We sell BT50 tool holders to job shops, and customers want the pull stud supplied with them. We need our own: the stud that screws into the holder's small end, so that the spindle's drawbar can pull the holder in.

1. Volume and cost: 5,000 a year in batches of several hundred, at a works cost of 9 euros or less.
2. Gripper: MAS 403 BT50, 45 degree type. Measured from the holder's end face, the pulling face has its outer edge at 35 ±0.1 mm and the stud ends at 45 ±0.1 mm. Knob 23 mm, neck 17 mm, both 0 to -0.1. The fingers reach down to 16 mm above the end face; their inner corners are rounded 2.5 mm.
3. Tool change: worn changers present the stud up to 2.5 mm off centre, and it must still enter. A flat ejector, 14 mm across, strikes its end.
4. Holder: end face 40 mm across; counterbore 25 H7, 9 mm deep, with a 1 mm chamfer at its mouth; then M24 x 3 thread to 45 mm deep. At least 20 mm of full thread must engage.
5. Load: drawbar pull up to 25 kN. No permanent stretch at 2.5 times that.
6. Life: 150,000 tool changes without cracks or a dented pulling face.
7. Fitting: 30 mm open spanner, 125 N m; real wrenches give 100 to 150. More swells the holder's taper. It must not work loose.
8. Running: up to 8,000 rpm, with the knob true to the counterbore within 0.1 mm total run-out.
9. Surroundings: coolant comes from nozzles outside the spindle. Expect mist, chips and grease, and six months on a shelf without rust.
10. Making: we saw, mill, weld, grind, turn and tumble in house. Local suppliers forge, cast, plate, heat-treat, mould rubber and cut sheet.

## Design

**What the pull does to the stud**

The gripper fixes the neck at 17 mm, so the tightest section is given. At the middle of its tolerance, 16.95 mm, it has 226 mm². The 25 kN pull puts 25,000 / 226 = 111 MPa in it, and the 62.5 kN proof load 277 MPa. Plain tension is therefore easy for any good steel. The difficulties are elsewhere: 150,000 load cycles at the corners of the neck, hard fingers pressing on a narrow cone, and a screwed joint that must stay closed without overloading the holder.

**One solid piece**

The knob wants a hard skin and the thread wants toughness, which suggests a hard knob screwed to a tough shank. That joint would have to fit inside the neck. An M12 screw has a stress area of 84 mm², so the proof load would put about 740 MPa in it, and a larger screw leaves too little wall around it. One piece avoids this.

A through bore would serve only coolant fed through the spindle. These machines use outside nozzles, so a bore would add a deep hole and a sealing problem for no use. The stud stays solid.

**Hard where the fingers pull, tough in the thread**

The pulling face rises from the neck to the knob at 45 degrees. After the fillet at its foot, 2.4 mm of its 3 mm radial width is left, or 156 mm² seen along the axis. Even if the fingers bore all round, that is 160 MPa at every tool change. The gaps between the fingers, and their 2.5 mm corners, raise it.

A through-hardened steel, tempered soft enough for a safe thread, leaves this face easier to dent. Tempered hard enough for the face, it makes the thread brittle. I choose case-hardening steel 20MnCr5, with a case 0.5 to 1.0 mm deep at 52 to 62 HRC. The thread's crests are only 0.3 mm wide, so such a case would harden them right through. The thread is painted with stop-off before carburising and stays under 40 HRC. For the core I count on a cautious yield of 700 MPa.

**Knob and neck**

The lead-in cone slopes at 30 degrees a side. One 8 mm long would leave an end face of 13.7 mm, smaller than the ejector. One 5.5 mm long would take in 3.2 mm of offset, but at 1 mm below the end its radius would be 8.9 mm, and a BT50 form gauge that wants metal at 9.3 mm there would reject the stud. At 4.5 mm the radius there is 9.45 mm. The cone then takes in 2.6 mm, barely more than the changer's 2.5, and leaves a 17.8 mm face.

The fillet under the knob is R2, which clears the fingers' 2.5 mm corners. At the foot of the neck there is more room, so the fillet there is R4. It ends 14 mm above the seat, 2 mm short of the fingers.

**A collar that keeps its full seat**

The collar is 38 mm across, 1 mm inside the holder's end face all round, and 10 mm high. Its underside is the seat.

The spanner needs flats. A hexagon takes six cuts; two opposite flats take two and are just as well balanced. They are 29.85 mm apart. Cut through the full height of the collar, they would leave only 0.6 mm of seat beside the undercut. They therefore stop 2 mm above the underside, and the seat stays a full ring from 28.6 to 37 mm across, or 434 mm².

With torque = 0.2 x diameter x tension, 125 N m gives 26 kN of preload and 150 N m gives 31 kN. The seat then bears 31,250 / 434 = 72 MPa.

**Pilot, undercut and thread**

The pilot is 25 h7 and 7.5 mm long, so it stops short of the counterbore's floor. It centres the knob, leaving the thread only to pull.

Pilot and seat must be square to each other, so one wheel grinds both in one plunge. That needs a corner the wheel never touches: an undercut with a 1.2 mm radius, 0.2 mm into the pilot and 0.1 mm into the seat. The holder's 1 mm chamfer clears the radius.

Below the pilot, a relief 20 mm across lets the threading tool run out, since the thread's root is 20.2 mm. A 30 degree ramp leads from it to the thread. The relief has 314 mm². Even if preload and pull added in full, 56 kN would put 179 MPa in it. The shank is 40 mm long and carries 23.5 mm of thread at full diameter.

**Bar, not forgings**

A blank of 40 mm bar about 88 mm long weighs 0.87 kg, and the stud about 0.28 kg. A forged blank might save 0.5 kg. At roughly 1.5 euros a kilo that is under 4,000 euros a year, before paying for dies and for forging each blank. At 5,000 a year, bar wins.

1. Turn both ends, with centre holes, thread and undercut. Leave 0.15 mm a side for grinding, but no more than 0.1 mm on the seat, because the undercut tool has little clearance.
2. Mill the flats. They are open at both ends and towards the knob, and the cutter clears the unground knob by 3.3 mm. The R0.5 at the ledge's root guards against quench cracks. Tumble to deburr.
3. Carburise, quench and temper.
4. Blacken and oil.
5. Grind knob, neck, collar faces and pilot between centres. Each centre hole has a 60 degree cone, set 0.5 mm below the end face by a guard chamfer, so that knocks on the end do not reach it.
6. Crack-test, proof-pull, gauge, oil and pack.

**Fitting it to the holder**

There are no bought parts. The user degreases both threads, applies a medium thread locker, screws the stud in by hand until the collar seats, and tightens it to 125 N m. The tip stops 5 mm above the end of the holder's thread.

**Check against the brief**

- Volume and cost: not costed. Bar stock, two flats, no bore and no dedicated forming tools serve the 9 euros.
- Gripper: the sizes given are met. Knob 22.95, neck 16.95, pulling edge at 35 and end at 45 mm. The fingers' room and corners are clear. At 1 mm below the end the lead-in cone has a radius of 9.45 mm, where the form gauge wants 9.3.
- Changer offset: to be tested. The cone takes in 2.6 mm, only 0.1 mm more than needed. Ejector: met, a 17.8 mm face.
- Holder: met, with 23.5 mm of full thread.
- Proof load: 277 MPa in the neck. I estimate about 500 MPa at its fillet, below the 700 yield; to be tested by the proof pull.
- Life: to be tested. The neck fillet sees an estimated 200 MPa at each change.
- Spanner: met, with flats 29.85 mm apart.
- Staying tight: to be tested. At 125 N m the preload exceeds the pull. At 100 N m it is 20.8 kN, less than the pull, and the seat stays closed only because the shank's stretch takes a share. I estimate 4 kN left on it, but a torque factor of 0.25 instead of 0.2 would use that up. The preload at 100 N m must be measured with the thread locker before release; if the seat can open, the holder needs a closer torque wrench.
- Run-out: to be tested. Grinding to 0.02 mm plus the loosest fit, 0.042 mm, gives 0.062 mm.
- Speed: the flats are opposite and equal; balance to be tested.
- Rust: to be tested. The ground faces are bare steel and rely on oil.

Weak spots:

- The ledge under the flats is highly stressed, at an estimated 355 MPa with full torque and pull. It is 2 mm thick, so a case at the deep limit leaves it almost no soft core. This stays open: the ledge's top must get stop-off too, or the ledge be made thicker.
- The short lead-in has a price. It takes in only 2.6 mm of offset, so before release entry at the full 2.5 must be tried on a worn changer.
- The case hardness must be measured on every batch, because the pulling face depends on it.

design.py (build123d, millimetres) builds the pieces and their assembly, and ends with product, the parts list, where each made piece names the folder of its shop programs. Its other words: bodies: what moves as one, the first standing still; order: each copy with the way it comes from, and how far; part_of: the larger machine; yearly: how many are made in a year; spec: the ratings, loads, sizes and flows of such a product.

FILE: design.py
"""Pull stud for a BT50 tool holder: MAS 403 pattern, 45 degree pulling face, solid."""

from math import radians, tan

from build123d import *


# Heights count from the seat, the collar's underside, which bears on the holder.

# Knob and neck: MAS 403 BT50, for the drawbar's gripper
TOP_Z = 45
GRIP_Z = 35
KNOB_D = 22.95  # 23, 0 to -0.1
NECK_D = 16.95  # 17, 0 to -0.1
PULL_ANGLE = 45
LEAD_ANGLE = 30
LEAD_L = 4.5
KNOB_FILLET = 2
COLLAR_FILLET = 4

# Collar: MAS 403 BT50, with flats for a 30 mm spanner
COLLAR_D = 38
COLLAR_H = 10
COLLAR_CHAMFER = 1
ACROSS_FLATS = 29.85  # 30, 0 to -0.3
LEDGE_H = 2
LEDGE_FILLET = 0.5  # against quench cracks
EDGE_BREAK = 0.5

# Shank: MAS 403 BT50 stud seat, pilot 25 h7 and thread M24 x 3 - 6g
SHANK_L = 40
PILOT_D = 24.99  # 25, 0 to -0.021
PILOT_L = 7.5
THREAD_D = 24
PITCH = 3
THREAD_L = 29
THREAD_ANGLE = 60
ROOT_D = 20.2
ROOT_W = 0.5  # the insert's rounded root is drawn flat
RELIEF_D = 20
RELIEF_ANGLE = 30
RELIEF_FILLET = 1

# Grinding undercut between pilot and seat: DIN 509 - F 1.2 x 0.2
UNDERCUT_L = 2.5
UNDERCUT_DEPTH = 0.2
UNDERCUT_FILLET = 1.2
UNDERCUT_ANGLE = 15
RECESS_DEPTH = 0.1  # into the seat
RECESS_ANGLE = 8

# Centre holes with a guard chamfer: DIN 332 - B 1.6 x 3.35
GUARD_D = 5
GUARD_ANGLE = 120
CENTRE_D = 3.35
CENTRE_ANGLE = 60
CENTRE_DRILL_D = 1.6
CENTRE_DEPTH = 3.4

LEAD_Z = TOP_Z - LEAD_L
TOP_D = KNOB_D - 2 * LEAD_L * tan(radians(LEAD_ANGLE))
NECK_Z = GRIP_Z - (KNOB_D - NECK_D) / 2 / tan(radians(PULL_ANGLE))
THREAD_Z = THREAD_L - SHANK_L
THREAD_CHAMFER = (THREAD_D - RELIEF_D) / 2
RELIEF_RAMP = THREAD_CHAMFER / tan(radians(RELIEF_ANGLE))
UNDERCUT_D = PILOT_D - 2 * UNDERCUT_DEPTH
UNDERCUT_RAMP = UNDERCUT_DEPTH / tan(radians(UNDERCUT_ANGLE))
RECESS_CORNER_Z = RECESS_DEPTH + UNDERCUT_FILLET * (tan(radians(45 + RECESS_ANGLE / 2)) - 1)
RECESS_D = UNDERCUT_D + 2 * RECESS_CORNER_Z / tan(radians(RECESS_ANGLE))
GUARD_DEPTH = (GUARD_D - CENTRE_D) / 2 / tan(radians(GUARD_ANGLE / 2))
CENTRE_SINK_D = CENTRE_D + 2 * GUARD_DEPTH * tan(radians(CENTRE_ANGLE / 2))

MATERIAL = "case-hardening steel 20MnCr5"
DRAWBAR_N = 25000
PROOF_FACTOR = 2.5


def rim(builder, diameter, z):
    """The circular edge of that diameter at that height."""
    circles = builder.edges().filter_by(GeomType.CIRCLE)
    return circles.sort_by_distance((diameter / 2, 0, z))[0]


def thread_turn():
    """One right-hand turn of the thread's groove, rising from z = 0."""
    depth = THREAD_CHAMFER  # reaches just past the crest
    half = ROOT_W / 2 + depth * tan(radians(THREAD_ANGLE / 2))
    with BuildPart() as turn:
        with BuildLine():
            Helix(PITCH, PITCH, ROOT_D / 2)
        with BuildSketch(Plane.XZ):
            with Locations((ROOT_D / 2, 0)):
                Polygon((0, -ROOT_W / 2), (depth, -half), (depth, half), (0, ROOT_W / 2), align=None)
        sweep(is_frenet=True)
    return turn.part


def make_pull_stud():
    groove = thread_turn()
    with BuildPart() as stud:
        # Collar
        with BuildSketch():
            Circle(COLLAR_D / 2)
        extrude(amount=COLLAR_H)
        chamfer(rim(stud, COLLAR_D, COLLAR_H), COLLAR_CHAMFER)
        chamfer(rim(stud, COLLAR_D, 0), EDGE_BREAK)

        # Neck, pulling face, knob and lead-in cone
        with BuildSketch(Plane.XZ):
            Polygon(
                (0, COLLAR_H),
                (NECK_D / 2, COLLAR_H),
                (NECK_D / 2, NECK_Z),
                (KNOB_D / 2, GRIP_Z),
                (KNOB_D / 2, LEAD_Z),
                (TOP_D / 2, TOP_Z),
                (0, TOP_Z),
                align=None,
            )
        revolve(axis=Axis.Z)
        fillet(rim(stud, NECK_D, COLLAR_H), COLLAR_FILLET)
        fillet(rim(stud, NECK_D, NECK_Z), KNOB_FILLET)

        # Thread blank, relief and pilot
        with BuildSketch(Plane.XZ):
            Polygon(
                (0, -SHANK_L),
                (RELIEF_D / 2, -SHANK_L),
                (THREAD_D / 2, THREAD_CHAMFER - SHANK_L),
                (THREAD_D / 2, THREAD_Z - RELIEF_RAMP),
                (RELIEF_D / 2, THREAD_Z),
                (RELIEF_D / 2, -PILOT_L),
                (PILOT_D / 2, -PILOT_L),
                (PILOT_D / 2, 0),
                (0, 0),
                align=None,
            )
        revolve(axis=Axis.Z)
        chamfer(rim(stud, PILOT_D, -PILOT_L), EDGE_BREAK)
        fillet(rim(stud, RELIEF_D, -PILOT_L), RELIEF_FILLET)

        # Grinding undercut, let into both pilot and seat
        with BuildSketch(Plane.XZ):
            Polygon(
                (PILOT_D / 2, -UNDERCUT_L),
                (RECESS_D / 2, 0),
                (UNDERCUT_D / 2, RECESS_CORNER_Z),
                (UNDERCUT_D / 2, UNDERCUT_RAMP - UNDERCUT_L),
                align=None,
            )
        revolve(axis=Axis.Z, mode=Mode.SUBTRACT)
        fillet(rim(stud, UNDERCUT_D, RECESS_CORNER_Z), UNDERCUT_FILLET)

        # Thread groove, from ahead of the tip into the relief
        with Locations([(0, 0, z) for z in range(-SHANK_L - PITCH, THREAD_Z, PITCH)]):
            add(groove, mode=Mode.SUBTRACT)

        # Spanner flats: they stop at a ledge, so that the seat stays a full ring
        with BuildSketch(Plane.YZ) as notch:
            with Locations((ACROSS_FLATS / 2, LEDGE_H)):
                Rectangle(COLLAR_H, COLLAR_H, align=Align.MIN)
            fillet(notch.vertices(), LEDGE_FILLET)
            mirror(about=Plane.YZ)
        extrude(amount=COLLAR_D / 2, both=True, mode=Mode.SUBTRACT)

        # Centre holes
        knob_end = Plane.XY.offset(TOP_Z)
        thread_end = Plane.YX.offset(SHANK_L)
        with Locations(knob_end, thread_end):
            CounterSinkHole(CENTRE_DRILL_D / 2, CENTRE_SINK_D / 2, CENTRE_DEPTH, CENTRE_ANGLE)
            CounterSinkHole(CENTRE_DRILL_D / 2, GUARD_D / 2, CENTRE_DEPTH, GUARD_ANGLE)
    return stud.part


if __name__ == "__main__":
    assembly = Compound(children=[
        Location((0, 0, SHANK_L)) * make_pull_stud(),  # Pull stud-1
    ])

product = {
    "name": "Pull stud, MAS 403 BT50, 45 degrees",
    "yearly": 5000,
    "part_of": "BT50 tool holder",
    "pieces": {
        "Pull stud": {
            "folder": "pull_stud",
            "material": MATERIAL,
            # Black all over but for the ground knob, neck, collar faces and pilot
            "finish": "ground steel",
            "inside": "blackened steel",
            "threads": [{"male": True, "d": THREAD_D, "pitch": PITCH,
                         "from": [0, 0, -SHANK_L], "to": [0, 0, THREAD_Z]}],
        },
    },
    "bodies": {"stud": ["Pull stud-1"]},
    "order": [{"put": ["Pull stud-1"]}],
    "spec": {
        "size": [COLLAR_D, COLLAR_D, SHANK_L + TOP_Z],
        "grams": 280,
        "mates": [["Pull stud-1", "BT50 pull stud", [0, 0, SHANK_L], [0, 0, 1]],
                  ["Pull stud-1", f"M{THREAD_D}"]],
        # Proof pull: it acts all round the pulling face and the holder's thread takes it
        "loads": [{"on": "Pull stud-1", "newtons": PROOF_FACTOR * DRAWBAR_N,
                   "way": [0, 0, 1], "at": [0, 0, SHANK_L + GRIP_Z]}],
    },
}
